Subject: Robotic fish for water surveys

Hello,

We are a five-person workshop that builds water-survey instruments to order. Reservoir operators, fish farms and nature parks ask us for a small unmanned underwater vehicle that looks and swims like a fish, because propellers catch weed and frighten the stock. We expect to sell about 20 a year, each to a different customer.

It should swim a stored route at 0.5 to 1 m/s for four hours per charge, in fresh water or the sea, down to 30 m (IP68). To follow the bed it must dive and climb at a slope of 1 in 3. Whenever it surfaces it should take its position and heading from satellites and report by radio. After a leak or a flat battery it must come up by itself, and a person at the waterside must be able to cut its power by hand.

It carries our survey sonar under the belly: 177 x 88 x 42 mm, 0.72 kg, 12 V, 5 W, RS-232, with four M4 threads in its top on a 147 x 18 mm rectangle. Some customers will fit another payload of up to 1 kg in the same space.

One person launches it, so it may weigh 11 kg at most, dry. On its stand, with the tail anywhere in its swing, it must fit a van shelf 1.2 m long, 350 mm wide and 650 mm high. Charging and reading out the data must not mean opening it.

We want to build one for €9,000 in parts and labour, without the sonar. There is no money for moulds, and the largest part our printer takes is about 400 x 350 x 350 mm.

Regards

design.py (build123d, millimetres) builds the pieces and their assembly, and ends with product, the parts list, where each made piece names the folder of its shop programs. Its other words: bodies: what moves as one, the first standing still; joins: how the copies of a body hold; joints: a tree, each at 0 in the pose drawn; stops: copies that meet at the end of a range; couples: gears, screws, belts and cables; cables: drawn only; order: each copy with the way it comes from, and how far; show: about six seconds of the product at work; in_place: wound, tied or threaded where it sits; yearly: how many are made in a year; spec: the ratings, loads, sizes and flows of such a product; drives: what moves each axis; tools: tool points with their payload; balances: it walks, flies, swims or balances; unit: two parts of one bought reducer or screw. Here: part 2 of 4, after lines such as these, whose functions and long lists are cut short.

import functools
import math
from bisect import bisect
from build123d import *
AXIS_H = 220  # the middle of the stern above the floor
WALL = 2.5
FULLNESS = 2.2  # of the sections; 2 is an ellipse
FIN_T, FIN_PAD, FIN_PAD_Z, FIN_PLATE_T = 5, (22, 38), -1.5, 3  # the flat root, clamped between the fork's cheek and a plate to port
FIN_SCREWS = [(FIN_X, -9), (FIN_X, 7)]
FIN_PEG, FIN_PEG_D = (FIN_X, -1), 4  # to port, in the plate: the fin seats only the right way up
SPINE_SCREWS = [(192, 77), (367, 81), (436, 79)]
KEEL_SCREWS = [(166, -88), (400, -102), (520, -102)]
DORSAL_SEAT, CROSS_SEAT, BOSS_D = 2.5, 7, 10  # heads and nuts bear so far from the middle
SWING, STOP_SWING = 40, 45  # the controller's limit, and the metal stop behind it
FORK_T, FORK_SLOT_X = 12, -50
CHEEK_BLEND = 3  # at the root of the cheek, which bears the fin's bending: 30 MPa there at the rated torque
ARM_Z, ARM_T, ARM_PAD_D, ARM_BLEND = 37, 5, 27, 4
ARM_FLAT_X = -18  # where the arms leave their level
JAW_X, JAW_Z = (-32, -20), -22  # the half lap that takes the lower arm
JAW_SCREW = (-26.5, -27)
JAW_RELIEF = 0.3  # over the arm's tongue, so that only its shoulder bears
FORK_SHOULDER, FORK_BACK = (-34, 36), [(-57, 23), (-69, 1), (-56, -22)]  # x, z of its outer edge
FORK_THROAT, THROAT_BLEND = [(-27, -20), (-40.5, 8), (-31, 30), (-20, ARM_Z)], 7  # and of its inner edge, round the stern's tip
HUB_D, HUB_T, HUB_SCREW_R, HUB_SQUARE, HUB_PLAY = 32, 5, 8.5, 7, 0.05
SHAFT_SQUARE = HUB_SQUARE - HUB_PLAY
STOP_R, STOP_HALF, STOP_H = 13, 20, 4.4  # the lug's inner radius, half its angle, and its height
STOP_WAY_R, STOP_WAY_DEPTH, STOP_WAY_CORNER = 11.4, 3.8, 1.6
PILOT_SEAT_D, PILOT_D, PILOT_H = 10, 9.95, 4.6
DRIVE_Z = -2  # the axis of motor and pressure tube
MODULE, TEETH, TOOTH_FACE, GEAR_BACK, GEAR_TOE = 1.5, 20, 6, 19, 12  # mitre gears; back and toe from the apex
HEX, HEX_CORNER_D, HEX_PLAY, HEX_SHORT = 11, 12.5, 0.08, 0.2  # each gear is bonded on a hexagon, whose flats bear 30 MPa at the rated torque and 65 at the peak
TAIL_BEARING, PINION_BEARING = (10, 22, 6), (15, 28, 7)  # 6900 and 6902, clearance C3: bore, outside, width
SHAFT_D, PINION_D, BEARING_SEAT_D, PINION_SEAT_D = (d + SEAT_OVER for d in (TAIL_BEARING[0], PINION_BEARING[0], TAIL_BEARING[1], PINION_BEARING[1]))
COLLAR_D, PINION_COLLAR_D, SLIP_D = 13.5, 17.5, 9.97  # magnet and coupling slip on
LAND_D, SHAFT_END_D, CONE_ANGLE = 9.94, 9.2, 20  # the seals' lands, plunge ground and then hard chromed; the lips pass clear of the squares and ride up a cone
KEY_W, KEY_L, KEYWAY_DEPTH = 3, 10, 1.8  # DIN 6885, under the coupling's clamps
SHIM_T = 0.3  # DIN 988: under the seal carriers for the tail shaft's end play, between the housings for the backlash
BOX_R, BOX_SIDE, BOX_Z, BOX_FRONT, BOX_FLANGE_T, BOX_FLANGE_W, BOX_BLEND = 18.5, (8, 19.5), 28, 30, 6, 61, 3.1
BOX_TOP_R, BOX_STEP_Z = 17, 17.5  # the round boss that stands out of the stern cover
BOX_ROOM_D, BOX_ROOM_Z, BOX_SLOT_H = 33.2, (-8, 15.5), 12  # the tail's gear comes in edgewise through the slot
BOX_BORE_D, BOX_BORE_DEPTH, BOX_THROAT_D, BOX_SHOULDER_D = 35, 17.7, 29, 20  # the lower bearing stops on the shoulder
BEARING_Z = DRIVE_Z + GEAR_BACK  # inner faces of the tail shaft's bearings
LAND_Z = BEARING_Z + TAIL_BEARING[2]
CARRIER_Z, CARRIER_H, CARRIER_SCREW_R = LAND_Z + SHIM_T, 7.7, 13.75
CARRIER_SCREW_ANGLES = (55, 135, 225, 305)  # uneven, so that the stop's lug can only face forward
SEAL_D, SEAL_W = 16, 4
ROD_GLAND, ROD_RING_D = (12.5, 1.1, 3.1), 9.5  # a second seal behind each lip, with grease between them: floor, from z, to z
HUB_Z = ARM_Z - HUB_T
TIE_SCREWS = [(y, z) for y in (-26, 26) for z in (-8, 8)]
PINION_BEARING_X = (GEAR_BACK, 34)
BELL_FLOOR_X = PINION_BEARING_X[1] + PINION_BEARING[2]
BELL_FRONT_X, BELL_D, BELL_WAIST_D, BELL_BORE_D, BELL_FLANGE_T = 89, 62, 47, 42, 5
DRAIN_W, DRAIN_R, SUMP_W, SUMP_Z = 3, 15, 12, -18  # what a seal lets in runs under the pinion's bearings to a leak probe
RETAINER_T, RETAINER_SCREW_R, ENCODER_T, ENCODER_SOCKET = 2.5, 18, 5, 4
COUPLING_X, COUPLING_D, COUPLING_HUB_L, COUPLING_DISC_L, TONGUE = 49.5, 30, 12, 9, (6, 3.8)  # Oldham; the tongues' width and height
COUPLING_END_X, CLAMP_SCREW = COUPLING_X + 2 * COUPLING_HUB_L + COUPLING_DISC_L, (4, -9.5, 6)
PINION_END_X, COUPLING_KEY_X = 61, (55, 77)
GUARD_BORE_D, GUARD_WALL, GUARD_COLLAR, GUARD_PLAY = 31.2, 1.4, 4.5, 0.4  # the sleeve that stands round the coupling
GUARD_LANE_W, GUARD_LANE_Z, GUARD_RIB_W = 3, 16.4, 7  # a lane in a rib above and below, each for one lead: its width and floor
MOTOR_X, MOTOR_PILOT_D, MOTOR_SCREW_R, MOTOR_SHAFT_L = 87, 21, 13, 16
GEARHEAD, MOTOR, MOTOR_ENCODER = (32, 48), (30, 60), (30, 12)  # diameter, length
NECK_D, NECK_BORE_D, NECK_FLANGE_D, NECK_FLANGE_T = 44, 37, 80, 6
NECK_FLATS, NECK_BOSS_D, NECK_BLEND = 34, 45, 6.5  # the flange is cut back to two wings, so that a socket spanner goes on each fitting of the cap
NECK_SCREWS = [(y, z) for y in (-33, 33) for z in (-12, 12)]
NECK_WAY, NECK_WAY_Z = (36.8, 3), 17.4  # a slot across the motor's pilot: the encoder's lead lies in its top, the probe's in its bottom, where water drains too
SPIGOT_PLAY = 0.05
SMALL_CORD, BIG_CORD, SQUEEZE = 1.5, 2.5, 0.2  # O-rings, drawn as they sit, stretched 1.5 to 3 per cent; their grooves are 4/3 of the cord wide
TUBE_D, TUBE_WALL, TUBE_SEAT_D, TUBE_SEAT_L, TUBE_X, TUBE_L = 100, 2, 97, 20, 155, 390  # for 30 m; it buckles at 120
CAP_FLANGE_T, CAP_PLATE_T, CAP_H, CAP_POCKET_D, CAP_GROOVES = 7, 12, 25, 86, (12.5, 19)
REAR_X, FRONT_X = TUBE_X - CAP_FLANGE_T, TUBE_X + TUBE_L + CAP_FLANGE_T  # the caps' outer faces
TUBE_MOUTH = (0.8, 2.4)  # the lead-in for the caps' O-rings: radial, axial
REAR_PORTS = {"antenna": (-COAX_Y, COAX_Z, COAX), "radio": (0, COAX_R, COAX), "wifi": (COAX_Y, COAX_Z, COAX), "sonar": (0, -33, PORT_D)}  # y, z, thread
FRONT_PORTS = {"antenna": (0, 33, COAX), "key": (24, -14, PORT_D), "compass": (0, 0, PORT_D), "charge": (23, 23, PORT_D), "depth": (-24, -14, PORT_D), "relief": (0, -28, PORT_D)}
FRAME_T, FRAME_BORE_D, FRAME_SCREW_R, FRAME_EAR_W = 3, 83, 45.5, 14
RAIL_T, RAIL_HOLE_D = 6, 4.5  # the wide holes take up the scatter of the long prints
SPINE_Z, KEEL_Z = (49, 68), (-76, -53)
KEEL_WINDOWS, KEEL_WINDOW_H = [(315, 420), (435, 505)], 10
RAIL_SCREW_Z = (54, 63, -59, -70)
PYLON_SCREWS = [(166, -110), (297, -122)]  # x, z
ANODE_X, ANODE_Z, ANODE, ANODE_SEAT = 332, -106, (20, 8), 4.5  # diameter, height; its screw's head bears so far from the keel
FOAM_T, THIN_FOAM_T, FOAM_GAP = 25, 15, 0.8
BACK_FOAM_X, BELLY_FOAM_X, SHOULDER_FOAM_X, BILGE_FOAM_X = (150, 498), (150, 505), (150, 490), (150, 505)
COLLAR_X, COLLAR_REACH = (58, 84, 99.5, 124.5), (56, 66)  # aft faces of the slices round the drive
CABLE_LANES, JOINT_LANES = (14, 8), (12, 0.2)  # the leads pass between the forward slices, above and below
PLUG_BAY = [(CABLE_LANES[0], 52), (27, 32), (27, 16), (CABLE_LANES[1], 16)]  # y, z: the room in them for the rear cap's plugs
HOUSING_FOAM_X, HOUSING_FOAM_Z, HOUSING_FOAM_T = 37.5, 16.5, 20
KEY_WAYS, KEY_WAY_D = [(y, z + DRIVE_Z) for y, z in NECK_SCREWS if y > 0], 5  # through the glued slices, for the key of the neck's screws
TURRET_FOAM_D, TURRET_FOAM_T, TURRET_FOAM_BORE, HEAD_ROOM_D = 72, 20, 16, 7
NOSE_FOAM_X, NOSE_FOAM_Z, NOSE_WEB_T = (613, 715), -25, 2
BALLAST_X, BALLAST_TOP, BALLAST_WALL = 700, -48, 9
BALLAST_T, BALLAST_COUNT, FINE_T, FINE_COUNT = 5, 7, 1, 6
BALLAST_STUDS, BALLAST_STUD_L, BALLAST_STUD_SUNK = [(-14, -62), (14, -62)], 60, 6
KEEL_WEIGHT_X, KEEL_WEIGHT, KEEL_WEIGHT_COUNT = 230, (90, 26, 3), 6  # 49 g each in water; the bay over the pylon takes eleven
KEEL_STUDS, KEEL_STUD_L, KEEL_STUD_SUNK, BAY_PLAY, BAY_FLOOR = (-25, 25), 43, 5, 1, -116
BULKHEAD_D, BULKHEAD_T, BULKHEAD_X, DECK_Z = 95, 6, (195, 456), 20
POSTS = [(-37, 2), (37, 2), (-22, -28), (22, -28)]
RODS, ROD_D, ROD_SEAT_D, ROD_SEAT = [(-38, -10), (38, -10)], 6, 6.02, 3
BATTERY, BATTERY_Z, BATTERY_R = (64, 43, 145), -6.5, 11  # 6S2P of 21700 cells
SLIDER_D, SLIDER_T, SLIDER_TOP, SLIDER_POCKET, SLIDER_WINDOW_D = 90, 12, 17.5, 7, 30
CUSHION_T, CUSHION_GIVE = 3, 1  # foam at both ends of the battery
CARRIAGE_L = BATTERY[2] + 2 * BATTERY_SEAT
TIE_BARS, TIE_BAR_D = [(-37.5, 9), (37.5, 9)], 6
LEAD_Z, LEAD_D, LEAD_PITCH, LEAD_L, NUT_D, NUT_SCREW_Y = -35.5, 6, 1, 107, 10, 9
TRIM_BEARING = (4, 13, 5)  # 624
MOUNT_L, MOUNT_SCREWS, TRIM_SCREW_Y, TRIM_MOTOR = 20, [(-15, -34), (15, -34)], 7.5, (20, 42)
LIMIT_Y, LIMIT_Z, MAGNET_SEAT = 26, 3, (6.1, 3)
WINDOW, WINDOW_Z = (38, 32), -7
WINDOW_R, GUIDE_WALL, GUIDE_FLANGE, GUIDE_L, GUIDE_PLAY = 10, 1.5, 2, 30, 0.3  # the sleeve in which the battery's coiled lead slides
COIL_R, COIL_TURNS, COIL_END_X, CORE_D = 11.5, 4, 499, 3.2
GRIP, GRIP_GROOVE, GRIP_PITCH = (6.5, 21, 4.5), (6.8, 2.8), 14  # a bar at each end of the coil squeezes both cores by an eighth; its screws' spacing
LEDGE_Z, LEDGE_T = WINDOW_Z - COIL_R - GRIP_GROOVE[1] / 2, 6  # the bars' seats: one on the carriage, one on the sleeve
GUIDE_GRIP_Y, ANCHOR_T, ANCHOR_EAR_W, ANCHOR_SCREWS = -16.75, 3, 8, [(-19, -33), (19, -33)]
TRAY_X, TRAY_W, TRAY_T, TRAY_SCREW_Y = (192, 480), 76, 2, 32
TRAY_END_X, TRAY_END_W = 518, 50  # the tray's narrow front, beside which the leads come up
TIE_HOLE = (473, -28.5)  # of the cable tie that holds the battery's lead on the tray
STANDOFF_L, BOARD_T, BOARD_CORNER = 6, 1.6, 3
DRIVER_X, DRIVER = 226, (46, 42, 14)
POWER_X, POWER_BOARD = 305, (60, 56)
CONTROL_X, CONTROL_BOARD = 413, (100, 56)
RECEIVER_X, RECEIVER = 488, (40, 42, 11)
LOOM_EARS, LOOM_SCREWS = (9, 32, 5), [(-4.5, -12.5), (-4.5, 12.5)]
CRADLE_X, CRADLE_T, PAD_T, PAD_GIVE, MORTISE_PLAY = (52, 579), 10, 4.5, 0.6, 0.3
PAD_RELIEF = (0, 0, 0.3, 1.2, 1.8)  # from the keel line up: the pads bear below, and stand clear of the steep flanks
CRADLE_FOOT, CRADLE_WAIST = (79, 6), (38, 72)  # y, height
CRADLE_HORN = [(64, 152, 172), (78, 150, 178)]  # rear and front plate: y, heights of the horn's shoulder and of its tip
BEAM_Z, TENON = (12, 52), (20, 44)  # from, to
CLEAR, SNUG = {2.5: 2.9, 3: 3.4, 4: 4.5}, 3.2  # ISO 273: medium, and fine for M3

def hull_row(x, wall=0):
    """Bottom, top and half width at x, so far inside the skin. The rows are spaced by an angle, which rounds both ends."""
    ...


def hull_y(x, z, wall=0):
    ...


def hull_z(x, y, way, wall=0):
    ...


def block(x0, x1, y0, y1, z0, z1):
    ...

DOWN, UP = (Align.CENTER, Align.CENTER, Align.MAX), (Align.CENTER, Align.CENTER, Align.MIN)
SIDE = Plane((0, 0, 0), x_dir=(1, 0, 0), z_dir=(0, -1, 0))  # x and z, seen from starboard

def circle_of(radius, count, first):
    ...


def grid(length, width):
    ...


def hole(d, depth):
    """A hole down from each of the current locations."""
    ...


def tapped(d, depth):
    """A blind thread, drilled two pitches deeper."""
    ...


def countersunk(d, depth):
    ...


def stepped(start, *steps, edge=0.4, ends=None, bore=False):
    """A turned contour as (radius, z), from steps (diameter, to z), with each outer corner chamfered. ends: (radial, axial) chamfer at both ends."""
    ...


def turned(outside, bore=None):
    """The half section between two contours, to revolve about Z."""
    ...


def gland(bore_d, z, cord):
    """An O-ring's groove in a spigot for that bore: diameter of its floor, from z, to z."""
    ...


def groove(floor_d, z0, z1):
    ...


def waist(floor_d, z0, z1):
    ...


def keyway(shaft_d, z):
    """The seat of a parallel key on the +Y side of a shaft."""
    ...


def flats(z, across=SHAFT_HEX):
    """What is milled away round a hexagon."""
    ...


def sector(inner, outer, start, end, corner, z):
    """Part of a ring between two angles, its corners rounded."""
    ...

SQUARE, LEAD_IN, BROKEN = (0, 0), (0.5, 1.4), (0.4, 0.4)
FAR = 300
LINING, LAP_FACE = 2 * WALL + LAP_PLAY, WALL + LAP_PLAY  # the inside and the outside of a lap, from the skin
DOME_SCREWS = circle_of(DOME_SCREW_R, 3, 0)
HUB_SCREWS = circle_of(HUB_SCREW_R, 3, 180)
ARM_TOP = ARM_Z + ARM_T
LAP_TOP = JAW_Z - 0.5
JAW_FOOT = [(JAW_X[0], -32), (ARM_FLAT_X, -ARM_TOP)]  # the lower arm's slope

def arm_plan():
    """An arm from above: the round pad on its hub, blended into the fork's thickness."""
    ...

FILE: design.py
def fork_side():
    """The fork from starboard."""
    nose = ARM_PAD_D / 2 + 1
    with BuildSketch(SIDE) as side:
        with BuildLine():
            Polyline((nose, ARM_Z), (nose, ARM_TOP), (ARM_FLAT_X, ARM_TOP), FORK_SHOULDER, FORK_BACK[0])
            ThreePointArc(*FORK_BACK)
            Polyline(FORK_BACK[2], JAW_FOOT[0], (JAW_X[1], JAW_FOOT[0][1]), (JAW_X[1], JAW_Z), FORK_THROAT[0])
            ThreePointArc(*FORK_THROAT[:3])
            Polyline(*FORK_THROAT[2:], (nose, ARM_Z))
        make_face()
        fillet(side.vertices().filter_by(lambda v: any(math.dist((v.X, v.Y), at) < 0.1 for at in FORK_THROAT)), THROAT_BLEND)
    return side.sketch


def half_lap():
    """The room for the lower arm, on the port side."""
    with BuildSketch(SIDE) as lap:
        with Locations((JAW_X[0], LAP_TOP)):
            RectangleRounded(16, 14, 3.2, align=(Align.MIN, Align.MAX))
    return lap.sketch


def make_fork():
    with BuildPart() as p:
        extrude(fork_side(), ARM_PAD_D, both=True)
        extrude(arm_plan(), FAR, both=True, mode=Mode.INTERSECT)
        with BuildSketch():
            with Locations((FORK_SLOT_X, -FIN_T / 2)):
                RectangleRounded(FAR, FAR, CHEEK_BLEND, align=(Align.MAX, Align.MIN))
        extrude(amount=FAR, both=True, mode=Mode.SUBTRACT)
        extrude(half_lap(), -FORK_T, mode=Mode.SUBTRACT)
        with BuildSketch(SIDE):
            with Locations(*FIN_SCREWS, JAW_SCREW):
                Circle(SNUG / 2)
        extrude(amount=FORK_T, both=True, mode=Mode.SUBTRACT)
        with Locations((0, 0, ARM_TOP)):
            hole(PILOT_SEAT_D, ARM_T)
            with Locations(*HUB_SCREWS):
                hole(SNUG, ARM_T)
    return p.part


def make_fin_plate():
    """The fork's port cheek."""
    # A piece of its own, so that the screws clamp the fin whatever its printed thickness
    with BuildPart() as p:
        with BuildSketch():
            add(SIDE.to_local_coords(fork_side()))
            with Locations((FORK_SLOT_X - 0.3, 0)):
                Rectangle(FAR, FAR, align=(Align.MIN, Align.CENTER), mode=Mode.SUBTRACT)
            with Locations(*FIN_SCREWS):
                Circle(CLEAR[3] / 2, mode=Mode.SUBTRACT)
            with Locations(FIN_PEG):
                Circle(FIN_PEG_D / 2 + 0.3, mode=Mode.SUBTRACT)
        extrude(amount=FIN_PLATE_T)
    return p.part


def lower_arm_side():
    nose, top = ARM_PAD_D / 2 + 1, LAP_TOP - JAW_RELIEF
    with BuildSketch(SIDE) as side:
        Polygon(*JAW_FOOT, (nose, -ARM_TOP), (nose, -ARM_Z), (JAW_X[1], -ARM_Z), (JAW_X[1], top), (JAW_X[0], top), align=None)
        fillet(side.vertices().filter_by(lambda v: math.dist((v.X, v.Y), (JAW_X[0], top)) < 0.1), 3.5)
        fillet(side.vertices().filter_by(lambda v: math.dist((v.X, v.Y), (JAW_X[1], -ARM_Z)) < 0.1), 3.2)
    return side.sketch


def make_lower_arm():
    with BuildPart() as p:
        extrude(lower_arm_side(), ARM_PAD_D, both=True)
        extrude(arm_plan(), FAR, both=True, mode=Mode.INTERSECT)
        add(block(-FAR, 0, -FAR, 0, JAW_FOOT[0][1], 0), mode=Mode.SUBTRACT)
        with BuildSketch(SIDE):
            with Locations(JAW_SCREW):
                Circle(1.5)
        extrude(amount=FORK_T, both=True, mode=Mode.SUBTRACT)
        with Locations((0, 0, -ARM_Z)):
            hole(PILOT_SEAT_D, ARM_T)
            with Locations(*HUB_SCREWS):
                hole(SNUG, ARM_T)
    return p.part


HUB_OUT = stepped(0, (HUB_D, HUB_T))
PILOT_OUT, PILOT_BORE = stepped(0, (PILOT_D, PILOT_H)), stepped(0, (SNUG, 1.6), (6, PILOT_H), edge=0, bore=True)


def stop_way():
    """The recess under a hub. Its ends are radial, and meet the lug's flanks at the end of the swing."""
    half = STOP_HALF + STOP_SWING
    return sector(STOP_WAY_R, HUB_D / 2 + 3, -half, half, STOP_WAY_CORNER, 0)


def make_fork_hub():
    with BuildPart() as p:
        revolve(turned(HUB_OUT), Axis.Z)
        Box(HUB_SQUARE, HUB_SQUARE, HUB_T, align=UP, mode=Mode.SUBTRACT)
        extrude(stop_way(), STOP_WAY_DEPTH, dir=(0, 0, 1), mode=Mode.SUBTRACT)
        with Locations(*[(x, y, HUB_T) for x, y in HUB_SCREWS]):
            hole(3, HUB_T)
    return p.part


def make_hub_pilot():
    with BuildPart() as p:
        revolve(turned(PILOT_OUT, PILOT_BORE), Axis.Z)
    return p.part


SHAFT_END, SHAFT_THREAD = ARM_Z - 0.3, 8
TAIL_HEX_Z = (DRIVE_Z + GEAR_TOE, BEARING_Z - HEX_SHORT)


def shaft_contour(stock=0):
    """The tail shaft's outside, with so much left to grind on the diameters of its seats and lands."""
    seat, land = SHAFT_D + stock, LAND_D + stock
    cone = HUB_Z - (land - SHAFT_END_D) / 2 / math.tan(math.radians(CONE_ANGLE))
    end = stepped(HUB_Z, (SHAFT_END_D, SHAFT_END), ends=(SQUARE, (0.3, 0.3)))
    middle = stepped(-cone, (land, -LAND_Z), (seat, -BEARING_Z), (COLLAR_D, TAIL_HEX_Z[0]), (HEX_CORNER_D, TAIL_HEX_Z[1]), (seat, LAND_Z), (land, cone), edge=0.2, ends=(SQUARE, SQUARE))
    return [(r, -z) for r, z in end[::-1]] + middle + end


def make_tail_shaft():
    with BuildPart() as p:
        revolve(turned(shaft_contour()), Axis.Z)
        extrude(flats(TAIL_HEX_Z[0]), TAIL_HEX_Z[1] - TAIL_HEX_Z[0], mode=Mode.SUBTRACT)
        for end in (Plane.XY, Plane.XY.rotated((180, 0, 0))):
            with BuildSketch(end.offset(HUB_Z)):
                Circle(SHAFT_D)
                Rectangle(SHAFT_SQUARE, SHAFT_SQUARE, mode=Mode.SUBTRACT)
            extrude(amount=HUB_T, mode=Mode.SUBTRACT)
            with Locations(end.offset(SHAFT_END)):
                tapped(3, SHAFT_THREAD)
    return p.part


CARRIER_SCREWS = [circle_of(CARRIER_SCREW_R, 1, angle)[0] for angle in CARRIER_SCREW_ANGLES]
CARRIER_THREAD, STOP_TOP = 6.5, CARRIER_H + STOP_H
CARRIER_OUT = stepped(0, (TAIL_BEARING[1] - SPIGOT_PLAY, BOX_Z - CARRIER_Z), (2 * BOX_TOP_R, STOP_TOP), edge=0.3)
CARRIER_BORE = [*stepped(0, (17, 0.4), (10.3, CARRIER_H - SEAL_W), (SEAL_D, CARRIER_H), edge=0, ends=(SQUARE, (0.3, 0.6)), bore=True), (STOP_R, CARRIER_H), (STOP_R, STOP_TOP)]
CARRIER_GLAND = gland(TAIL_BEARING[1], 2.4, SMALL_CORD)
BOX_FACE = Plane((BOX_FRONT, 0, DRIVE_Z), x_dir=(0, 1, 0), z_dir=(1, 0, 0))
MOUTH = 0.5  # lead-in of the housing's bores
BOX_SEATS = (BOX_Z - BOX_ROOM_Z[1], BOX_Z - BEARING_Z)  # depths of the upper and the lower bearing's bore


def box_plan():
    """Round behind, and widening along its tangents to the flat sides."""
    x, y = BOX_SIDE
    angle = math.atan2(y, x) + math.acos(BOX_R / math.hypot(x, y))
    side = [(BOX_FRONT, y), (x, y), (BOX_R * math.cos(angle), BOX_R * math.sin(angle))]
    with BuildSketch() as plan:
        with BuildLine():
            Polyline(*[(u, -v) for u, v in side[::-1]], *side)
            ThreePointArc(side[2], (-BOX_R, 0), (side[2][0], -side[2][1]))
        make_face()
        with Locations((BOX_FRONT, 0)):
            Rectangle(BOX_FLANGE_T, BOX_FLANGE_W, align=(Align.MAX, Align.CENTER))
        fillet(plan.vertices().filter_by(lambda v: abs(v.X - BOX_FRONT + BOX_FLANGE_T) < 0.1 and abs(v.Y) < y + 1), BOX_BLEND)
    return plan.sketch


def gear_slot():
    with BuildSketch(BOX_FACE) as slot:
        SlotOverall(BOX_ROOM_D, BOX_SLOT_H)
    return slot.sketch


def make_gear_housing():
    with BuildPart() as p:
        extrude(box_plan(), BOX_Z, both=True)
        revolve(waist(2 * BOX_TOP_R, BOX_STEP_Z, BOX_Z), Axis.Z, mode=Mode.SUBTRACT)
        for end, seat in zip((Plane.XY, Plane.XY.rotated((180, 0, 0))), BOX_SEATS):
            with Locations(end.offset(BOX_Z)):
                hole(BOX_SHOULDER_D, BOX_Z)
                hole(BEARING_SEAT_D, seat)
                Cone(BEARING_SEAT_D / 2, BEARING_SEAT_D / 2 + MOUTH, MOUTH, align=DOWN, mode=Mode.SUBTRACT)
                with Locations(*CARRIER_SCREWS):
                    tapped(2.5, CARRIER_THREAD)
        with Locations((0, 0, BOX_ROOM_Z[1])):
            hole(BOX_ROOM_D, BOX_ROOM_Z[1] - BOX_ROOM_Z[0])
        extrude(gear_slot(), -BOX_FRONT, mode=Mode.SUBTRACT)
        with Locations(BOX_FACE):
            hole(BOX_THROAT_D, BOX_FRONT)
            hole(BOX_BORE_D, BOX_BORE_DEPTH)
            Cone(BOX_BORE_D / 2, BOX_BORE_D / 2 + MOUTH, MOUTH, align=DOWN, mode=Mode.SUBTRACT)
            with Locations(*TIE_SCREWS):
                hole(CLEAR[4], BOX_FLANGE_T)
    return p.part


def beside_stop():
    """What is milled off the carrier's turned rim, to leave the stop's lug."""
    return sector(STOP_R - 3.5, BOX_TOP_R + 3.5, STOP_HALF, 360 - STOP_HALF, 3.1, CARRIER_H)


def make_seal_carrier():
    with BuildPart() as p:
        revolve(turned(CARRIER_OUT, CARRIER_BORE), Axis.Z)
        revolve(groove(*CARRIER_GLAND), Axis.Z, mode=Mode.SUBTRACT)
        extrude(beside_stop(), STOP_H, dir=(0, 0, 1), mode=Mode.SUBTRACT)
        with Locations((0, 0, ROD_GLAND[2])):
            hole(ROD_GLAND[0], ROD_GLAND[2] - ROD_GLAND[1])
        with Locations(*[(x, y, CARRIER_H) for x, y in CARRIER_SCREWS]):
            countersunk(2.5, CARRIER_H - BOX_Z + CARRIER_Z)
    return p.part


# The pieces on the motor's axis have their z from the gears' apex, their x to port and their y up.
BELL_START, BELL_FACE_X = GEAR_BACK - 1.5, BOX_FRONT + SHIM_T
BELL_OUT = stepped(BELL_START, (BOX_BORE_D - SPIGOT_PLAY, BELL_FACE_X), (BELL_D, BELL_FRONT_X))
BELL_BORE = stepped(BELL_START, (25, GEAR_BACK - 0.05), (PINION_SEAT_D, BELL_FLOOR_X), (BELL_BORE_D, BELL_FRONT_X), edge=0.3, ends=(SQUARE, LEAD_IN), bore=True)
BELL_GLAND = gland(BOX_BORE_D, 26.5, SMALL_CORD)
BELL_WAIST = (BELL_WAIST_D, BOX_FRONT + BELL_FLANGE_T, BELL_FRONT_X - BELL_FLANGE_T)
RETAINER_SCREWS, RETAINER_THREAD = circle_of(RETAINER_SCREW_R, 4, 45), 5.5


def make_pinion_housing():
    with BuildPart() as p:
        revolve(turned(BELL_OUT, BELL_BORE), Axis.Z)
        revolve(groove(*BELL_GLAND), Axis.Z, mode=Mode.SUBTRACT)
        revolve(waist(*BELL_WAIST), Axis.Z, mode=Mode.SUBTRACT)
        add(block(-DRAIN_W / 2, DRAIN_W / 2, -DRAIN_R, 0, BELL_START, BELL_FLOOR_X), mode=Mode.SUBTRACT)
        with Locations(*[(x, y, BELL_FRONT_X) for x, y in TIE_SCREWS]):
            hole(CLEAR[4], BELL_FRONT_X - BELL_FACE_X)
        with Locations(*[(x, y, BELL_FLOOR_X) for x, y in RETAINER_SCREWS]):
            tapped(2.5, RETAINER_THREAD)
    return p.part


PINION_START, PINION_COLLAR_X = GEAR_TOE + HEX_SHORT, (PINION_BEARING_X[0] + PINION_BEARING[2], PINION_BEARING_X[1])
PINION_OUT = stepped(PINION_START, (HEX_CORNER_D, GEAR_BACK), (PINION_D, PINION_COLLAR_X[0]), (PINION_COLLAR_D, PINION_COLLAR_X[1]), (PINION_D, BELL_FLOOR_X), (SLIP_D, PINION_END_X), edge=0.3)


def make_pinion_shaft():
    with BuildPart() as p:
        revolve(turned(PINION_OUT), Axis.Z)
        extrude(flats(PINION_START), GEAR_BACK - PINION_START, mode=Mode.SUBTRACT)
        extrude(keyway(SLIP_D, COUPLING_KEY_X[0]), KEY_W, mode=Mode.SUBTRACT)
    return p.part


def make_bearing_retainer():
    """Bears on the outer ring. It is notched for its screws, and open below for the leak probe."""
    with BuildPart() as p:
        with BuildSketch():
            Circle(BELL_BORE_D / 2 - 0.3)
            Circle(PINION_BEARING[1] / 2 - 1.5, mode=Mode.SUBTRACT)
            Rectangle(SUMP_W, BELL_BORE_D, align=(Align.CENTER, Align.MAX), mode=Mode.SUBTRACT)
            for x, y in RETAINER_SCREWS:
                SlotCenterPoint((1.2 * x, 1.2 * y), (x, y), CLEAR[2.5], mode=Mode.SUBTRACT)
        extrude(amount=RETAINER_T)
    return p.part


NECK_START, NECK_END = BELL_FRONT_X - 6, REAR_X + 8
NECK_WAIST = (NECK_D, BELL_FRONT_X + 10, REAR_X - NECK_FLANGE_T)
NECK_OUT = stepped(NECK_START, (BELL_BORE_D - SPIGOT_PLAY, BELL_FRONT_X), (BELL_D, NECK_WAIST[2]), (NECK_FLANGE_D, REAR_X), (NECK_D - SPIGOT_PLAY, NECK_END))
NECK_BORE = stepped(NECK_START, (MOTOR_PILOT_D + 0.05, MOTOR_X), (NECK_BORE_D, NECK_END), bore=True)
NECK_GLANDS = [gland(BELL_BORE_D, NECK_START + 2.6, SMALL_CORD), gland(NECK_D, REAR_X + 4.5, SMALL_CORD)]
MOTOR_SCREWS = circle_of(MOTOR_SCREW_R, 4, 45)


GUARD_X = BELL_FLOOR_X + RETAINER_T + ENCODER_T


def make_coupling_guard():
    """Shut in between encoder and neck, and clocked by the encoder's socket and screws. Its lanes and the housing's bore close all round the two leads."""
    d, end = BELL_BORE_D - GUARD_PLAY, NECK_START - GUARD_PLAY
    with BuildPart() as room:
        revolve(waist(GUARD_BORE_D + 2 * GUARD_WALL, GUARD_X + GUARD_COLLAR + GUARD_WALL, end - GUARD_WALL), Axis.Z)
        add(block(-GUARD_RIB_W / 2, GUARD_RIB_W / 2, -d, d, GUARD_X, end), mode=Mode.SUBTRACT)
    with BuildPart() as p:
        revolve(turned(stepped(GUARD_X, (d, end)), stepped(GUARD_X, (GUARD_BORE_D, end), bore=True)), Axis.Z)
        add(room.part, mode=Mode.SUBTRACT)
        add([block(-GUARD_LANE_W / 2, GUARD_LANE_W / 2, y, y + d, GUARD_X, end) for y in (GUARD_LANE_Z, -GUARD_LANE_Z - d)], mode=Mode.SUBTRACT)
        add(block(-4.3, 4.3, 0, d, GUARD_X, GUARD_X + GUARD_COLLAR), mode=Mode.SUBTRACT)
        with BuildSketch(Plane.XY.offset(GUARD_X)):
            with PolarLocations(RETAINER_SCREW_R, len(RETAINER_SCREWS), 45):
                Rectangle(10, 5.2)
        extrude(amount=3, mode=Mode.SUBTRACT)
    return p.part


def neck_wings():
    with BuildSketch() as wings:
        Circle(NECK_BOSS_D / 2)
        Rectangle(NECK_FLANGE_D + 2, NECK_FLATS)
        fillet(wings.vertices().filter_by(lambda v: abs(v.X) < NECK_BOSS_D / 2), NECK_BLEND)
    return wings.sketch


def make_motor_neck():
    with BuildPart() as p:
        revolve(turned(NECK_OUT, NECK_BORE), Axis.Z)
        revolve(waist(*NECK_WAIST), Axis.Z, mode=Mode.SUBTRACT)
        for seat in NECK_GLANDS:
            revolve(groove(*seat), Axis.Z, mode=Mode.SUBTRACT)
        with BuildSketch(Plane.XY.offset(NECK_WAIST[2])):
            Circle(NECK_FLANGE_D)
            add(neck_wings(), mode=Mode.SUBTRACT)
        extrude(amount=NECK_FLANGE_T, mode=Mode.SUBTRACT)
        with Locations(*[(x, y, NECK_WAIST[1]) for x, y in TIE_SCREWS]):
            hole(4, NECK_WAIST[1] - BELL_FRONT_X)
        with Locations(*[(x, y, REAR_X) for x, y in NECK_SCREWS]):
            hole(CLEAR[4], NECK_FLANGE_T)
        with Locations(*[Plane((x, y, NECK_START), z_dir=(0, 0, -1)) for x, y in MOTOR_SCREWS]):
            countersunk(3, MOTOR_X - NECK_START)
        with BuildSketch(Plane.XY.offset(NECK_START)):
            SlotOverall(*NECK_WAY, rotation=90)
        extrude(amount=MOTOR_X - NECK_START, mode=Mode.SUBTRACT)
    return p.part


# ---------------------------------------------------------------- Pressure hull and frame

TUBE_OUT = stepped(0, (TUBE_D, TUBE_L), edge=0.3)
TUBE_BORE = stepped(0, (TUBE_SEAT_D, TUBE_SEAT_L), (TUBE_D - 2 * TUBE_WALL, TUBE_L - TUBE_SEAT_L), (TUBE_SEAT_D, TUBE_L), edge=0.5, ends=(TUBE_MOUTH, TUBE_MOUTH), bore=True)
CAP_OUT = stepped(0, (TUBE_D, CAP_FLANGE_T), (TUBE_SEAT_D - 2 * SPIGOT_PLAY, CAP_H), ends=(BROKEN, LEAD_IN))
CAP_GLANDS = [gland(TUBE_SEAT_D, z, BIG_CORD) for z in CAP_GROOVES]
REAR_BORE = stepped(0, (NECK_D, CAP_PLATE_T), (CAP_POCKET_D, CAP_H), ends=(LEAD_IN, BROKEN), bore=True)
FRONT_BORE = [(0, 0), (0, CAP_PLATE_T), *stepped(CAP_PLATE_T, (CAP_POCKET_D, CAP_H), ends=(SQUARE, BROKEN), bore=True)]
FRAME_SCREWS, FRAME_THREAD, NECK_THREAD, POST_THREAD = circle_of(FRAME_SCREW_R, 4, 45), 6, 7.2, 7
FRONT_HOLES = [(-y, z, d) for y, z, d in FRONT_PORTS.values()]  # the front cap faces aft
OUTER_FACE = Plane((0, 0, 0), x_dir=(-1, 0, 0), z_dir=(0, 0, -1))


def make_pressure_tube():
    with BuildPart() as p:
        revolve(turned(TUBE_OUT, TUBE_BORE), Axis.Z)
    return p.part


def end_cap(bore, ports):
    with BuildPart() as p:
        revolve(turned(CAP_OUT, bore), Axis.Z)
        for seat in CAP_GLANDS:
            revolve(groove(*seat), Axis.Z, mode=Mode.SUBTRACT)
        for x, y, d in ports:
            with Locations((x, y, CAP_PLATE_T)):
                hole(d, CAP_PLATE_T)
        with Locations(OUTER_FACE), Locations(*FRAME_SCREWS):
            tapped(3, FRAME_THREAD)
    return p.part


def make_rear_cap():
    with BuildPart() as p:
        add(end_cap(REAR_BORE, REAR_PORTS.values()))
        with Locations(OUTER_FACE), Locations(*NECK_SCREWS):
            tapped(4, NECK_THREAD)
        with Locations(*[(x, y, CAP_PLATE_T) for x, y in POSTS]):
            tapped(3, POST_THREAD)
    return p.part


def make_front_cap():
    return end_cap(FRONT_BORE, FRONT_HOLES)


def make_frame_ring():
    top, bottom = SPINE_Z[1] - DRIVE_Z, KEEL_Z[0] - DRIVE_Z
    with BuildPart() as p:
        with BuildSketch() as plate:
            Circle(TUBE_D / 2)
            with Locations((0, (top + bottom) / 2)):
                RectangleRounded(FRAME_EAR_W, top - bottom, 4)
            fillet(plate.vertices().filter_by(lambda v: abs(math.hypot(v.X, v.Y) - TUBE_D / 2) < 0.1 and abs(v.X) < FRAME_EAR_W), 3)
            Circle(FRAME_BORE_D / 2, mode=Mode.SUBTRACT)
            with Locations(*FRAME_SCREWS, *[(0, z - DRIVE_Z) for z in RAIL_SCREW_Z]):
                Circle(1.6, mode=Mode.SUBTRACT)
        extrude(amount=FRAME_T)
    return p.part


RAIL_THREAD = 8


def rail(outline, screws, windows, end_screws):
    """A plate on the middle plane from frame to frame: x along the fish, y up."""
    with BuildPart() as p:
        with BuildSketch() as plate:
            Polygon(*outline, align=None)
            fillet(plate.vertices().filter_by(lambda v: REAR_X + 1 < v.X < FRONT_X - 1), 4)
            with Locations(*screws):
                Circle(RAIL_HOLE_D / 2, mode=Mode.SUBTRACT)
            for x0, x1, y, height in windows:
                with Locations(((x0 + x1) / 2, y)):
                    SlotOverall(x1 - x0, height, mode=Mode.SUBTRACT)
        extrude(amount=RAIL_T)
        with Locations(*[Plane((x, z, RAIL_T / 2), z_dir=(way, 0, 0)) for x, way in ((REAR_X, -1), (FRONT_X, 1)) for z in end_screws]):
            tapped(3, RAIL_THREAD)
    return p.part


def make_spine():
    low, high = SPINE_Z
    ears = [at for x, z in SPINE_SCREWS[:0:-1] for at in ((x + 14, low + 12), (x + 7, z + 7), (x - 7, z + 7), (x - 14, low + 12))]
    x, z = SPINE_SCREWS[0]
    outline = [(REAR_X, low), (FRONT_X, low), (FRONT_X, high), (FRONT_X - 14, high), (FRONT_X - 24, low + 12), *ears, (x + 14, low + 12), (x + 7, z + 7), (x - 7, z + 7), (x - 14, high), (REAR_X, high)]
    return rail(outline, SPINE_SCREWS, [], RAIL_SCREW_Z[:2])


def make_keel():
    low, high = KEEL_Z
    lowest = dict(KEEL_SCREWS + PYLON_SCREWS + [(ANODE_X, ANODE_Z + 7)])  # the first ear takes two screws
    ears = [at for x, z in sorted(lowest.items()) for at in ((x - 7, low), (x - 7, z - 7), (x + 7, z - 7), (x + 7, low))]
    with BuildPart() as p:
        add(rail([(REAR_X, low), *ears, (FRONT_X, low), (FRONT_X, high), (REAR_X, high)], KEEL_SCREWS + PYLON_SCREWS, [(*span, (low + high) / 2, KEEL_WINDOW_H) for span in KEEL_WINDOWS], RAIL_SCREW_Z[2:]))
        with Locations(Plane((ANODE_X, ANODE_Z, RAIL_T / 2), z_dir=(0, -1, 0))):
            tapped(3, RAIL_THREAD)
    return p.part


# ---------------------------------------------------------------- Buoyancy


def lining(points, *corners):
    """A face between arcs through the points, which follow the skin, and straight lines through the corners."""
    points = [(round(u, 1), round(v, 1)) for u, v in points]
    with BuildSketch() as face:
        with BuildLine():
            for k in range(0, len(points) - 2, 2):
                ThreePointArc(*points[k:k + 3])
            Polyline(points[-1], *corners, points[0])
        make_face()
    return face.sketch

def chin_plate(thickness):
    half = hull_y(BALLAST_X, BALLAST_TOP, WALL + 1.5)
    with BuildPart() as p:
        with BuildSketch():
            add(lining([(y, hull_z(BALLAST_X, y, -1, WALL + 1.5)) for y in (half * math.sin(k * math.pi / 8) for k in range(-4, 5))]))
            with Locations(*BALLAST_STUDS):
                Circle(CLEAR[4] / 2, mode=Mode.SUBTRACT)
        extrude(amount=thickness)
    return p.part


def make_trim_weight():
    """A plate across the chin."""
    return chin_plate(BALLAST_T)


def make_fine_weight():
    """A fifth of a chin plate: about four degrees of pitch."""
    return chin_plate(FINE_T)


def make_keel_weight():
    with BuildPart() as p:
        with BuildSketch():
            RectangleRounded(*KEEL_WEIGHT[:2], 3)
            with Locations(*[(x, 0) for x in KEEL_STUDS]):
                Circle(CLEAR[3] / 2, mode=Mode.SUBTRACT)
        extrude(amount=KEEL_WEIGHT[2])
    return p.part


def foam_slab(span, y, thickness, way, bosses, z=None, bay=False):
    """A slab along the fish from y outward, between the tube (or the height z) and the back (way 1) or the belly (-1)."""
    (x0, x1), z = span, z or DRIVE_Z + way * math.ceil(math.sqrt((TUBE_D / 2 + FOAM_GAP) ** 2 - y * y))
    with BuildPart() as p:
        with BuildSketch():
            add(lining([(x, hull_z(x, y + thickness, way, WALL + FOAM_GAP)) for x in (x0 + (x1 - x0) * k / 6 for k in range(7))], (x1, z), (x0, z)))
            for x, at in bosses:
                with Locations((x, at + way * 8)):
                    SlotCenterToCenter(16, BOSS_D + 2, rotation=90, mode=Mode.SUBTRACT)
            if bay:
                with Locations((KEEL_WEIGHT_X, KEEL_Z[0] + BAY_PLAY)):
                    Rectangle(KEEL_WEIGHT[0] + 2 * BAY_PLAY, FAR, align=(Align.CENTER, Align.MAX), mode=Mode.SUBTRACT)
        extrude(amount=thickness)
    return p.part


def make_back_foam():
    return foam_slab(BACK_FOAM_X, RAIL_T / 2, FOAM_T, 1, SPINE_SCREWS)


def make_belly_foam():
    return foam_slab(BELLY_FOAM_X, RAIL_T / 2, FOAM_T, -1, KEEL_SCREWS, bay=True)


def make_shoulder_foam():
    return foam_slab(SHOULDER_FOAM_X, RAIL_T / 2 + FOAM_T, THIN_FOAM_T, 1, SPINE_SCREWS)


def make_bilge_foam():
    return foam_slab(BILGE_FOAM_X, RAIL_T / 2 + FOAM_T, THIN_FOAM_T, -1, KEEL_SCREWS)


def make_nose_foam():
    return foam_slab(NOSE_FOAM_X, NOSE_WEB_T / 2, FOAM_T, 1, [], NOSE_FOAM_Z)


def make_turret_foam():
    """A plug under the rim, open for the antenna's stem and screws."""
    with BuildPart() as p:
        with BuildSketch():
            Circle(TURRET_FOAM_D / 2)
            Circle(TURRET_FOAM_BORE / 2, mode=Mode.SUBTRACT)
            with Locations(*DOME_SCREWS):
                Circle(HEAD_ROOM_D / 2, mode=Mode.SUBTRACT)
        extrude(amount=TURRET_FOAM_T)
    return p.part


def collar_edge(x, reach):
    return [(hull_y(x, z, LINING + FOAM_GAP), z) for z in (reach * math.sin(k * math.pi / 8) for k in range(-4, 5))]


def foam_collar(x, thickness, lanes, reach, seat_d, notch=None, bay=None):
    """Half a slice across the stern, on a waist of the drive. A long key reaches the neck's screws through it, unless it has the plugs' bay and comes off."""
    with BuildPart() as p:
        with BuildSketch():
            add(lining(collar_edge(x, reach), (lanes[0], reach), *(bay or [(lanes[0], DRIVE_Z + 1), (lanes[1], DRIVE_Z - 1)]), (lanes[1], -reach)))
            with Locations((0, DRIVE_Z)):
                Circle(seat_d / 2 + 0.1, mode=Mode.SUBTRACT)
                if notch:
                    RectangleRounded(*notch, 2, mode=Mode.SUBTRACT)
            if not bay:
                with Locations(*KEY_WAYS):
                    Circle(KEY_WAY_D / 2, mode=Mode.SUBTRACT)
        extrude(amount=thickness)
    return p.part


def make_housing_foam():
    """A cap above or below the pinion housing, clear of its screws and of the key's ways; its y is from the drive's axis."""
    wall = WALL + FOAM_GAP
    half = hull_y(HOUSING_FOAM_X, DRIVE_Z - HOUSING_FOAM_Z, wall)
    with BuildPart() as p:
        with BuildSketch():
            add(lining([(y, DRIVE_Z - hull_z(HOUSING_FOAM_X, y, -1, wall)) for y in (half * math.sin(k * math.pi / 8) for k in range(-4, 5))]))
            Circle(BELL_WAIST_D / 2 + 0.1, mode=Mode.SUBTRACT)
        extrude(amount=HOUSING_FOAM_T)
    return p.part


def make_stern_foam():
    return foam_collar(COLLAR_X[0], FOAM_T, (0.2, 0.2), COLLAR_REACH[0], BELL_WAIST_D, (57, 22))  # notched for the housing's screws


def make_joint_foam():
    return foam_collar(COLLAR_X[1], THIN_FOAM_T, JOINT_LANES, COLLAR_REACH[1], BELL_D)


def make_neck_foam():
    return foam_collar(COLLAR_X[2], FOAM_T, CABLE_LANES, COLLAR_REACH[1], NECK_D, bay=PLUG_BAY)


def make_flange_foam():
    return foam_collar(COLLAR_X[3], THIN_FOAM_T, CABLE_LANES, COLLAR_REACH[1], NECK_D, bay=PLUG_BAY)


# ---------------------------------------------------------------- Chassis and pitch trim

DECK_THREAD = 7


def cut_disc(d, top):
    with BuildSketch() as disc:
        Circle(d / 2)
        with Locations((0, top)):
            Rectangle(d, d, align=(Align.CENTER, Align.MIN), mode=Mode.SUBTRACT)
        fillet(disc.vertices().filter_by(lambda v: abs(v.Y - top) < 0.1), 2)
    return disc.sketch


def bulkhead():
    """A plate across the tube, its face at z = BULKHEAD_T toward the carriage."""
    with BuildPart() as p:
        extrude(cut_disc(BULKHEAD_D, DECK_Z), BULKHEAD_T)
        with Locations(*[(x, y, BULKHEAD_T) for x, y in RODS]):
            hole(ROD_SEAT_D, ROD_SEAT)
            hole(CLEAR[3], BULKHEAD_T)
        with Locations((-LIMIT_Y, LIMIT_Z, BULKHEAD_T)):
            hole(5, BULKHEAD_T)
        with Locations(*[Plane((way * TRAY_SCREW_Y, DECK_Z, BULKHEAD_T / 2), z_dir=(0, 1, 0)) for way in (-1, 1)]):
            tapped(3, DECK_THREAD)
    return p.part


MOTOR_HOLE_D, LEAD_HOLE_D = MOTOR_ENCODER[0] + 1, 10.5


def make_rear_bulkhead():
    with BuildPart() as p:
        add(bulkhead())
        with Locations((0, 0, BULKHEAD_T)):
            hole(MOTOR_HOLE_D, BULKHEAD_T)
            with Locations(*POSTS):
                hole(CLEAR[3], BULKHEAD_T)
    return p.part


def make_front_bulkhead():
    with BuildPart() as p:
        add(bulkhead())
        with BuildSketch():
            with Locations((0, WINDOW_Z)):
                RectangleRounded(*WINDOW, WINDOW_R)
        extrude(amount=BULKHEAD_T, mode=Mode.SUBTRACT)
        with Locations(OUTER_FACE):
            with Locations((0, LEAD_Z)):
                hole(*TRIM_BEARING[1:])
                hole(LEAD_HOLE_D, BULKHEAD_T)
            with Locations(*MOUNT_SCREWS):
                hole(3, BULKHEAD_T)
    return p.part


GRIP_SCREWS = [(0, way * GRIP_PITCH / 2) for way in (-1, 1)]


def make_lead_guide():
    """Lines the front bulkhead's window, its flange forward, so that the battery's lead touches no metal. Its arm takes the clamp on the coil's standing end."""
    outside = [size - GUIDE_PLAY for size in WINDOW]
    sides, seat, middle = (GUIDE_GRIP_Y - GRIP[0] / 2, GUIDE_GRIP_Y + GRIP[0] / 2), LEDGE_Z - WINDOW_Z, COIL_END_X - BULKHEAD_X[1]
    with BuildPart() as p:
        with BuildSketch():
            RectangleRounded(*outside, WINDOW_R)
        extrude(amount=GUIDE_L)
        with BuildSketch(Plane.XY.offset(BULKHEAD_T)):
            RectangleRounded(*[size + 2 * GUIDE_FLANGE for size in outside], WINDOW_R + GUIDE_FLANGE)
        extrude(amount=GUIDE_FLANGE)
        add(block(*sides, seat - LEDGE_T, seat + LEDGE_T, BULKHEAD_T, GUIDE_L - GUIDE_FLANGE))
        with BuildSketch():
            RectangleRounded(*[size - 2 * GUIDE_WALL for size in outside], WINDOW_R - GUIDE_WALL)
        extrude(amount=GUIDE_L, mode=Mode.SUBTRACT)
        for end in (0, -1):
            fillet(p.faces().sort_by(Axis.Z)[end].inner_wires()[0].edges(), GUIDE_WALL - 0.5)
        add(block(*sides, seat - LEDGE_T, seat, GUIDE_L - GUIDE_FLANGE, middle + GRIP[1] / 2))
        with Locations(*[Plane((GUIDE_GRIP_Y, seat, middle + at), z_dir=(0, 1, 0)) for _, at in GRIP_SCREWS]):
            hole(3.5, LEDGE_T)
    return p.part


def make_lead_anchor():
    """A ledge on the front slider, under its window, for the clamp on the coil's moving end."""
    with BuildPart() as p:
        with BuildSketch():
            with Locations((0, LEDGE_Z - LEDGE_T / 2)):
                Rectangle(2 * ANCHOR_SCREWS[1][0], LEDGE_T)
            for x, y in ANCHOR_SCREWS:
                SlotCenterPoint((x, (y + LEDGE_Z - ANCHOR_EAR_W / 2) / 2), (x, y), ANCHOR_EAR_W)
            with Locations(*ANCHOR_SCREWS):
                Circle(CLEAR[3] / 2, mode=Mode.SUBTRACT)
        extrude(amount=ANCHOR_T)
        add(block(-GRIP[1] / 2, GRIP[1] / 2, LEDGE_Z - LEDGE_T, LEDGE_Z, 0, GRIP[0]))
        with Locations(*[Plane((at, LEDGE_Z, GRIP[0] / 2), z_dir=(0, 1, 0)) for _, at in GRIP_SCREWS]):
            hole(3.5, LEDGE_T)
    return p.part


def make_lead_clamp():
    """The lead runs along X, under it."""
    with BuildPart() as p:
        Box(*GRIP, align=UP)
        Box(GRIP[0], *GRIP_GROOVE, align=UP, mode=Mode.SUBTRACT)
        fillet(p.edges().filter_by(Axis.Y).filter_by(lambda e: abs(e.center().Z - GRIP_GROOVE[1]) < 0.1), 0.8)
        with Locations(*[(x, y, GRIP[2]) for x, y in GRIP_SCREWS]):
            hole(CLEAR[2.5], GRIP[2])
    return p.part


SLIDER_BORE_D, NUT_SEAT_D, BATTERY_PLAY = ROD_D + 0.1, NUT_D + 0.1, 0.4
NUT_SCREWS = [(way * NUT_SCREW_Y, LEAD_Z) for way in (-1, 1)]


def battery_pocket():
    with BuildSketch(Plane.XY.offset(SLIDER_T)) as pocket:
        with Locations((0, BATTERY_Z)):
            RectangleRounded(BATTERY[0] + BATTERY_PLAY, BATTERY[1] + BATTERY_PLAY, BATTERY_R)
    return pocket.sketch


def rod_slot():
    """The second rod runs in a slot, so that the slider can't jam when it swells."""
    with BuildSketch(Plane.XY.offset(SLIDER_T)) as slot:
        with Locations(RODS[1]):
            SlotOverall(SLIDER_BORE_D + 0.6, SLIDER_BORE_D)
    return slot.sketch


def make_slider():
    """One end of the battery's carriage, its pocket at z = SLIDER_T."""
    with BuildPart() as p:
        extrude(cut_disc(SLIDER_D, SLIDER_TOP), SLIDER_T)
        extrude(battery_pocket(), -SLIDER_POCKET, mode=Mode.SUBTRACT)
        extrude(rod_slot(), -SLIDER_T, mode=Mode.SUBTRACT)
        for spots, d in (([(0, BATTERY_Z)], SLIDER_WINDOW_D), (RODS[:1], SLIDER_BORE_D), (TIE_BARS, CLEAR[3]), ([(0, LEAD_Z)], NUT_SEAT_D), (NUT_SCREWS + ANCHOR_SCREWS, 3)):
            with Locations(*[(x, y, SLIDER_T) for x, y in spots]):
                hole(d, SLIDER_T)
        with Locations((-LIMIT_Y, LIMIT_Z, SLIDER_T - SLIDER_POCKET)):  # the cushion shuts the magnet in
            hole(*MAGNET_SEAT)
    return p.part


def make_battery_cushion():
    with BuildPart() as p:
        with BuildSketch():
            RectangleRounded(*BATTERY[:2], BATTERY_R)
            Circle(SLIDER_WINDOW_D / 2, mode=Mode.SUBTRACT)
        extrude(amount=CUSHION_T)
    return p.part


TIE_BAR_L, TIE_THREAD = CARRIAGE_L - 2 * SLIDER_T, 9


def make_tie_bar():
    with BuildPart() as p:
        Cylinder(TIE_BAR_D / 2, TIE_BAR_L, align=UP)
        with Locations(OUTER_FACE, Plane.XY.offset(TIE_BAR_L)):
            tapped(3, TIE_THREAD)
    return p.part


def make_trim_mount():
    """Holds the lead screw's bearing in its seat, and carries the trim motor over the coupling."""
    with BuildPart() as p:
        with BuildSketch():
            with Locations((0, 1)):
                RectangleRounded(39, 15, 5)
        extrude(amount=3)
        with BuildSketch():
            with Locations((0, 1)):
                Rectangle(24, 15)
        extrude(amount=MOUNT_L)
        add(block(-10.2, 10.2, -FAR, FAR, 3, MOUNT_L - 3), mode=Mode.SUBTRACT)
        with Locations((0, 0, MOUNT_L)):
            hole(7.4, 3)
            with Locations((-TRIM_SCREW_Y, 0), (TRIM_SCREW_Y, 0)):
                hole(CLEAR[2.5], 3)
        with Locations((0, 0, 3)):
            hole(LEAD_HOLE_D, 3)
            with Locations((-TRIM_SCREW_Y, 0), (TRIM_SCREW_Y, 0)):
                hole(5, 3)
            with Locations(*[(x, y - LEAD_Z) for x, y in MOUNT_SCREWS]):
                hole(CLEAR[3], 3)
    return p.part


def board_holes(size):
    return grid(size[0] - 9, size[1] - 9)


TRAY_SCREWS = [(x + BULKHEAD_T / 2, way * TRAY_SCREW_Y) for x in BULKHEAD_X for way in (-1, 1)]
STANDOFFS = [(x0 + x, y) for x0, size in ((POWER_X, POWER_BOARD), (CONTROL_X, CONTROL_BOARD)) for x, y in board_holes(size)]
STANDOFF_HOLE_D = 4.2
MODULE_SCREWS = [(x0 + x, y) for x0, size in ((DRIVER_X, DRIVER), (RECEIVER_X, RECEIVER)) for x, y in board_holes(size)]
SOCKET_SCREWS = [(TRAY_END_X + x, y) for x, y in LOOM_SCREWS]


def make_tray():
    with BuildPart() as p:
        with BuildSketch() as plate:
            with Locations((TRAY_X[0], 0)):
                for end, width in ((TRAY_X[1], TRAY_W), (TRAY_END_X, TRAY_END_W)):
                    Rectangle(end - TRAY_X[0], width, align=(Align.MIN, Align.CENTER))
            fillet(plate.vertices(), 5)
            with Locations(*TRAY_SCREWS, *MODULE_SCREWS, *SOCKET_SCREWS, TIE_HOLE):
                Circle(CLEAR[3] / 2, mode=Mode.SUBTRACT)
            with Locations(*STANDOFFS):
                Circle(STANDOFF_HOLE_D / 2, mode=Mode.SUBTRACT)
            for x, size in ((POWER_X, POWER_BOARD), (CONTROL_X, CONTROL_BOARD)):
                with Locations((x, 0)):
                    RectangleRounded(size[0] - 24, size[1] - 10, 6, mode=Mode.SUBTRACT)
        extrude(amount=TRAY_T)
    return p.part


def bare_board(size):
    with BuildPart() as p:
        with BuildSketch():
            RectangleRounded(*size, BOARD_CORNER)
            with Locations(*board_holes(size)):
                Circle(1.6, mode=Mode.SUBTRACT)
        extrude(amount=BOARD_T)
    return p.part


def make_power_board():
    return bare_board(POWER_BOARD)


def make_controller_board():
    return bare_board(CONTROL_BOARD)


# ---------------------------------------------------------------- Cradle


def saddle(k, grown):
    """Five points of the hull's section at that plate's thicker side, from the keel line up to the horn's tip, moved outward by grown."""
    x = CRADLE_X[k] + (CRADLE_T / 2, -CRADLE_T / 2)[k]
    bottom, top, half = hull_row(x)
    centre, high = (top + bottom) / 2, (top - bottom) / 2 + grown
    last = math.acos(((centre + AXIS_H - CRADLE_HORN[k][2]) / high) ** (FULLNESS / 2))
    return [((half + grown) * math.sin(a) ** (2 / FULLNESS), AXIS_H + centre - high * math.cos(a) ** (2 / FULLNESS)) for a in (last * n / 4 for n in range(5))]


def cradle_plate(k):
    y, shoulder, _ = CRADLE_HORN[k]
    seat = saddle(k, PAD_T - PAD_GIVE)
    with BuildPart() as p:
        with BuildSketch():
            with BuildLine():
                Polyline(seat[0], (0, 0), (CRADLE_FOOT[0], 0), CRADLE_FOOT)
                ThreePointArc(CRADLE_FOOT, CRADLE_WAIST, (y, shoulder - 16))
                Polyline((y, shoulder - 16), (y, shoulder), seat[4])
                ThreePointArc(*seat[:3])
                ThreePointArc(*seat[2:])
            make_face()
            mirror(about=Plane.YZ)
            with Locations((0, sum(TENON) / 2)):
                Rectangle(CRADLE_T + MORTISE_PLAY, TENON[1] - TENON[0] + MORTISE_PLAY, mode=Mode.SUBTRACT)
        extrude(amount=CRADLE_T)
    return p.part


def cradle_pad(k):
    """Lines the saddle, and folds over both horns."""
    y, shoulder, tip = CRADLE_HORN[k]
    seat, face = saddle(k, PAD_T - PAD_GIVE), [saddle(k, relief - PAD_GIVE)[n] for n, relief in enumerate(PAD_RELIEF)]
    with BuildPart() as p:
        with BuildSketch():
            with BuildLine():
                for arc in (seat, face):
                    ThreePointArc(*arc[:3])
                    ThreePointArc(*arc[2:])
                Line(seat[0], face[0])
                Polyline(seat[4], (y, shoulder), (y + 3, shoulder + 2), (seat[4][0] + 3, tip + 3), (face[4][0] + 4, tip + 3), face[4])
            make_face()
            mirror(about=Plane.YZ)
        extrude(amount=CRADLE_T)
    return p.part


def make_rear_cradle_plate():
    return cradle_plate(0)


def make_front_cradle_plate():
    return cradle_plate(1)


def make_rear_pad():
    return cradle_pad(0)


def make_front_pad():
    return cradle_pad(1)


def make_cradle_beam():
    span = CRADLE_X[1] - CRADLE_X[0]
    with BuildPart() as p:
        with BuildSketch():
            for length, (low, high) in ((span - CRADLE_T, BEAM_Z), (span + CRADLE_T, TENON)):
                with Locations((0, (low + high) / 2)):
                    Rectangle(length, high - low)
        extrude(amount=CRADLE_T)
    return p.part


# ---------------------------------------------------------------- Bought parts


def hexagon(across_flats, z0, z1):
    with BuildPart() as p:
        with BuildSketch(Plane.XY.offset(z0)):
            RegularPolygon(across_flats / 2, 6, major_radius=False)
        extrude(amount=z1 - z0)
    return p.part


def socket_screw(head, d, length, key, top):
    tip = 0.12 * d
    with BuildPart() as p:
        revolve(turned([(d / 2 - tip, -length), (d / 2, tip - length), *head]), Axis.Z)
        add(hexagon(key, top - 0.4 * d, top), mode=Mode.SUBTRACT)
    return p.part


def cap_screw(d, length):
    """ISO 4762"""
    head, key = {2.5: (4.5, 2), 3: (5.5, 2.5), 4: (7, 3)}[d]
    return socket_screw([(d / 2, 0), (head / 2, 0), (head / 2, 0.9 * d), (head / 2 - 0.1 * d, d)], d, length, key, d)


def button_screw(d, length):
    """ISO 7380"""
    r, h = 0.95 * d, 0.55 * d
    return socket_screw([(d / 2, 0), (r, 0), (r, 0.15 * h), (0.91 * r, 0.4 * h), (0.7 * r, 0.76 * h), (0.41 * r, h)], d, length, {3: 2, 4: 2.5}[d], h)


def sunk_screw(d, length):
    """ISO 10642"""
    return socket_screw([(d / 2, -0.62 * d), (1.12 * d, 0)], d, length, {2.5: 1.5, 3: 2}[d], 0)


def stud(d, length):
    """DIN 976"""
    return pin(-length, (d, 0), edge=0.12 * d)


def nut(d, collar=0):
    """ISO 4032, or with a collar ISO 10511; M10 is thin, ISO 4035"""
    across, high = {3: (5.5, 2.4), 4: (7, 3.2), 10: (16, 5)}[d]
    with BuildPart() as p:
        add(hexagon(across, 0, high))
        Cylinder(0.47 * across, high + collar, align=UP)
        Cylinder(d / 2, high + collar, align=UP, mode=Mode.SUBTRACT)
    return p.part


def lathe_part(outside, bore=None):
    with BuildPart() as p:
        revolve(turned(outside, bore), Axis.Z)
    return p.part


def ring(d, bore, z0, z1, edge=0):
    return lathe_part(stepped(z0, (d, z1), edge=edge), stepped(z0, (bore, z1), edge=edge, bore=True))


def pin(z0, *steps, edge=0.3):
    return lathe_part(stepped(z0, *steps, edge=edge))


def o_ring(bore, cord):
    with BuildPart() as p:
        Torus((bore + cord) / 2, cord / 2)
    return p.part


def make_shaft_seal():
    """10 x 16 x 4, its open side and lip toward the water."""
    with BuildPart() as p:
        with BuildSketch(Plane.XZ):
            Polygon((5.6, 0), (7.7, 0), (8, 0.4), (8, SEAL_W), (7.1, SEAL_W), (7.1, 1.2), (6.1, 1.2), (6.1, 3.4), (5.3, 3.4), (4.85, 2.7), (5.3, 1.8), align=None)
        revolve(axis=Axis.Z)
    return p.part


def make_coupling_key():
    with BuildPart() as p:
        with BuildSketch():
            SlotOverall(KEY_L, KEY_W)
        extrude(amount=KEY_W)
    return p.part


CLAMP_HEAD = Plane(CLAMP_SCREW, z_dir=(1, 0, 0))


def make_coupling_hub():
    """The keyway on +Y, the slit on -Y, and the tongue along X."""
    with BuildPart() as p:
        revolve(turned(stepped(0, (COUPLING_D, COUPLING_HUB_L + TONGUE[1])), stepped(0, (10, COUPLING_HUB_L + TONGUE[1]), bore=True)), Axis.Z)
        add([block(-FAR, FAR, y, y + COUPLING_D, COUPLING_HUB_L, FAR) for y in (TONGUE[0] / 2, -TONGUE[0] / 2 - COUPLING_D)], mode=Mode.SUBTRACT)
        add([block(-KEY_W / 2, KEY_W / 2, 0, 6.4, 0, FAR), block(-0.5, 0.5, -FAR, 0, 0, FAR)], mode=Mode.SUBTRACT)
        with Locations(CLAMP_HEAD):
            Cylinder(3.7, COUPLING_D, align=UP, mode=Mode.SUBTRACT)
            hole(CLEAR[4], CLAMP_SCREW[0])
            hole(4, COUPLING_D)
    return p.part


def make_coupling_disc():
    """Slides on the hubs' crossed tongues, and so takes up their offset."""
    half, depth = TONGUE[0] / 2, TONGUE[1] + 0.1
    with BuildPart() as p:
        Cylinder(COUPLING_D / 2, COUPLING_DISC_L, align=UP)
        add([block(-FAR, FAR, -half, half, 0, depth), block(-half, half, -FAR, FAR, COUPLING_DISC_L - depth, FAR)], mode=Mode.SUBTRACT)
    return p.part


def make_mitre_gear():
    """Apex at the origin, hub toward +Z; a tooth stands on +X."""
    pitch_r, s = MODULE * TEETH / 2, math.sqrt(0.5)
    cone = pitch_r / s
    toe = 1 - TOOTH_FACE / cone
    heel = lambda h: (pitch_r + h * s, pitch_r - h * s)  # so far above the pitch cone, on the back cone
    base, involute = cone * math.cos(math.radians(20)), lambda a: math.tan(a) - a

    def flank(h):
        angle = (math.pi * MODULE / 2 + 0.05) / (2 * cone) + involute(math.acos(min(base / (cone + h), 1))) - involute(math.radians(20))
        return (cone + h) * math.sin(angle), (cone + h) * math.cos(angle) - cone

    with BuildPart() as gap:
        for k in (0.85 * toe, 1.08):
            with BuildSketch(Plane((k * pitch_r, 0, k * pitch_r), x_dir=(0, 1, 0), z_dir=(s, 0, s))):
                root, *arc = [flank(h * MODULE) for h in (-1.25, -0.8, 0.1, 1.2)]
                with BuildLine():
                    for way in (-1, 1):
                        ThreePointArc(*[(way * k * u, -k * v) for u, v in arc])
                    Polyline(*[(way * k * u, -k * v) for way, (u, v) in ((-1, arc[0]), (-1, root), (1, root), (1, arc[0]))])
                    Line(*[(way * k * arc[2][0], -k * arc[2][1]) for way in (-1, 1)])
                make_face()
        loft(ruled=True)
    with BuildPart() as p:
        tip, back = heel(MODULE), heel(-2.6)
        outside = [(2 * toe * pitch_r - GEAR_TOE, GEAR_TOE), (toe * tip[0], toe * tip[1]), tip, back, (10, back[1]), (10, GEAR_BACK - 0.6), (7.4, GEAR_BACK - 0.6), (6.9, GEAR_BACK)]
        revolve(turned(outside), Axis.Z)
        add([gap.part.rotate(Axis.Z, (k + 0.5) * 360 / TEETH) for k in range(TEETH)], mode=Mode.SUBTRACT)
        add(hexagon(HEX, 0, GEAR_BACK), mode=Mode.SUBTRACT)
    return p.part
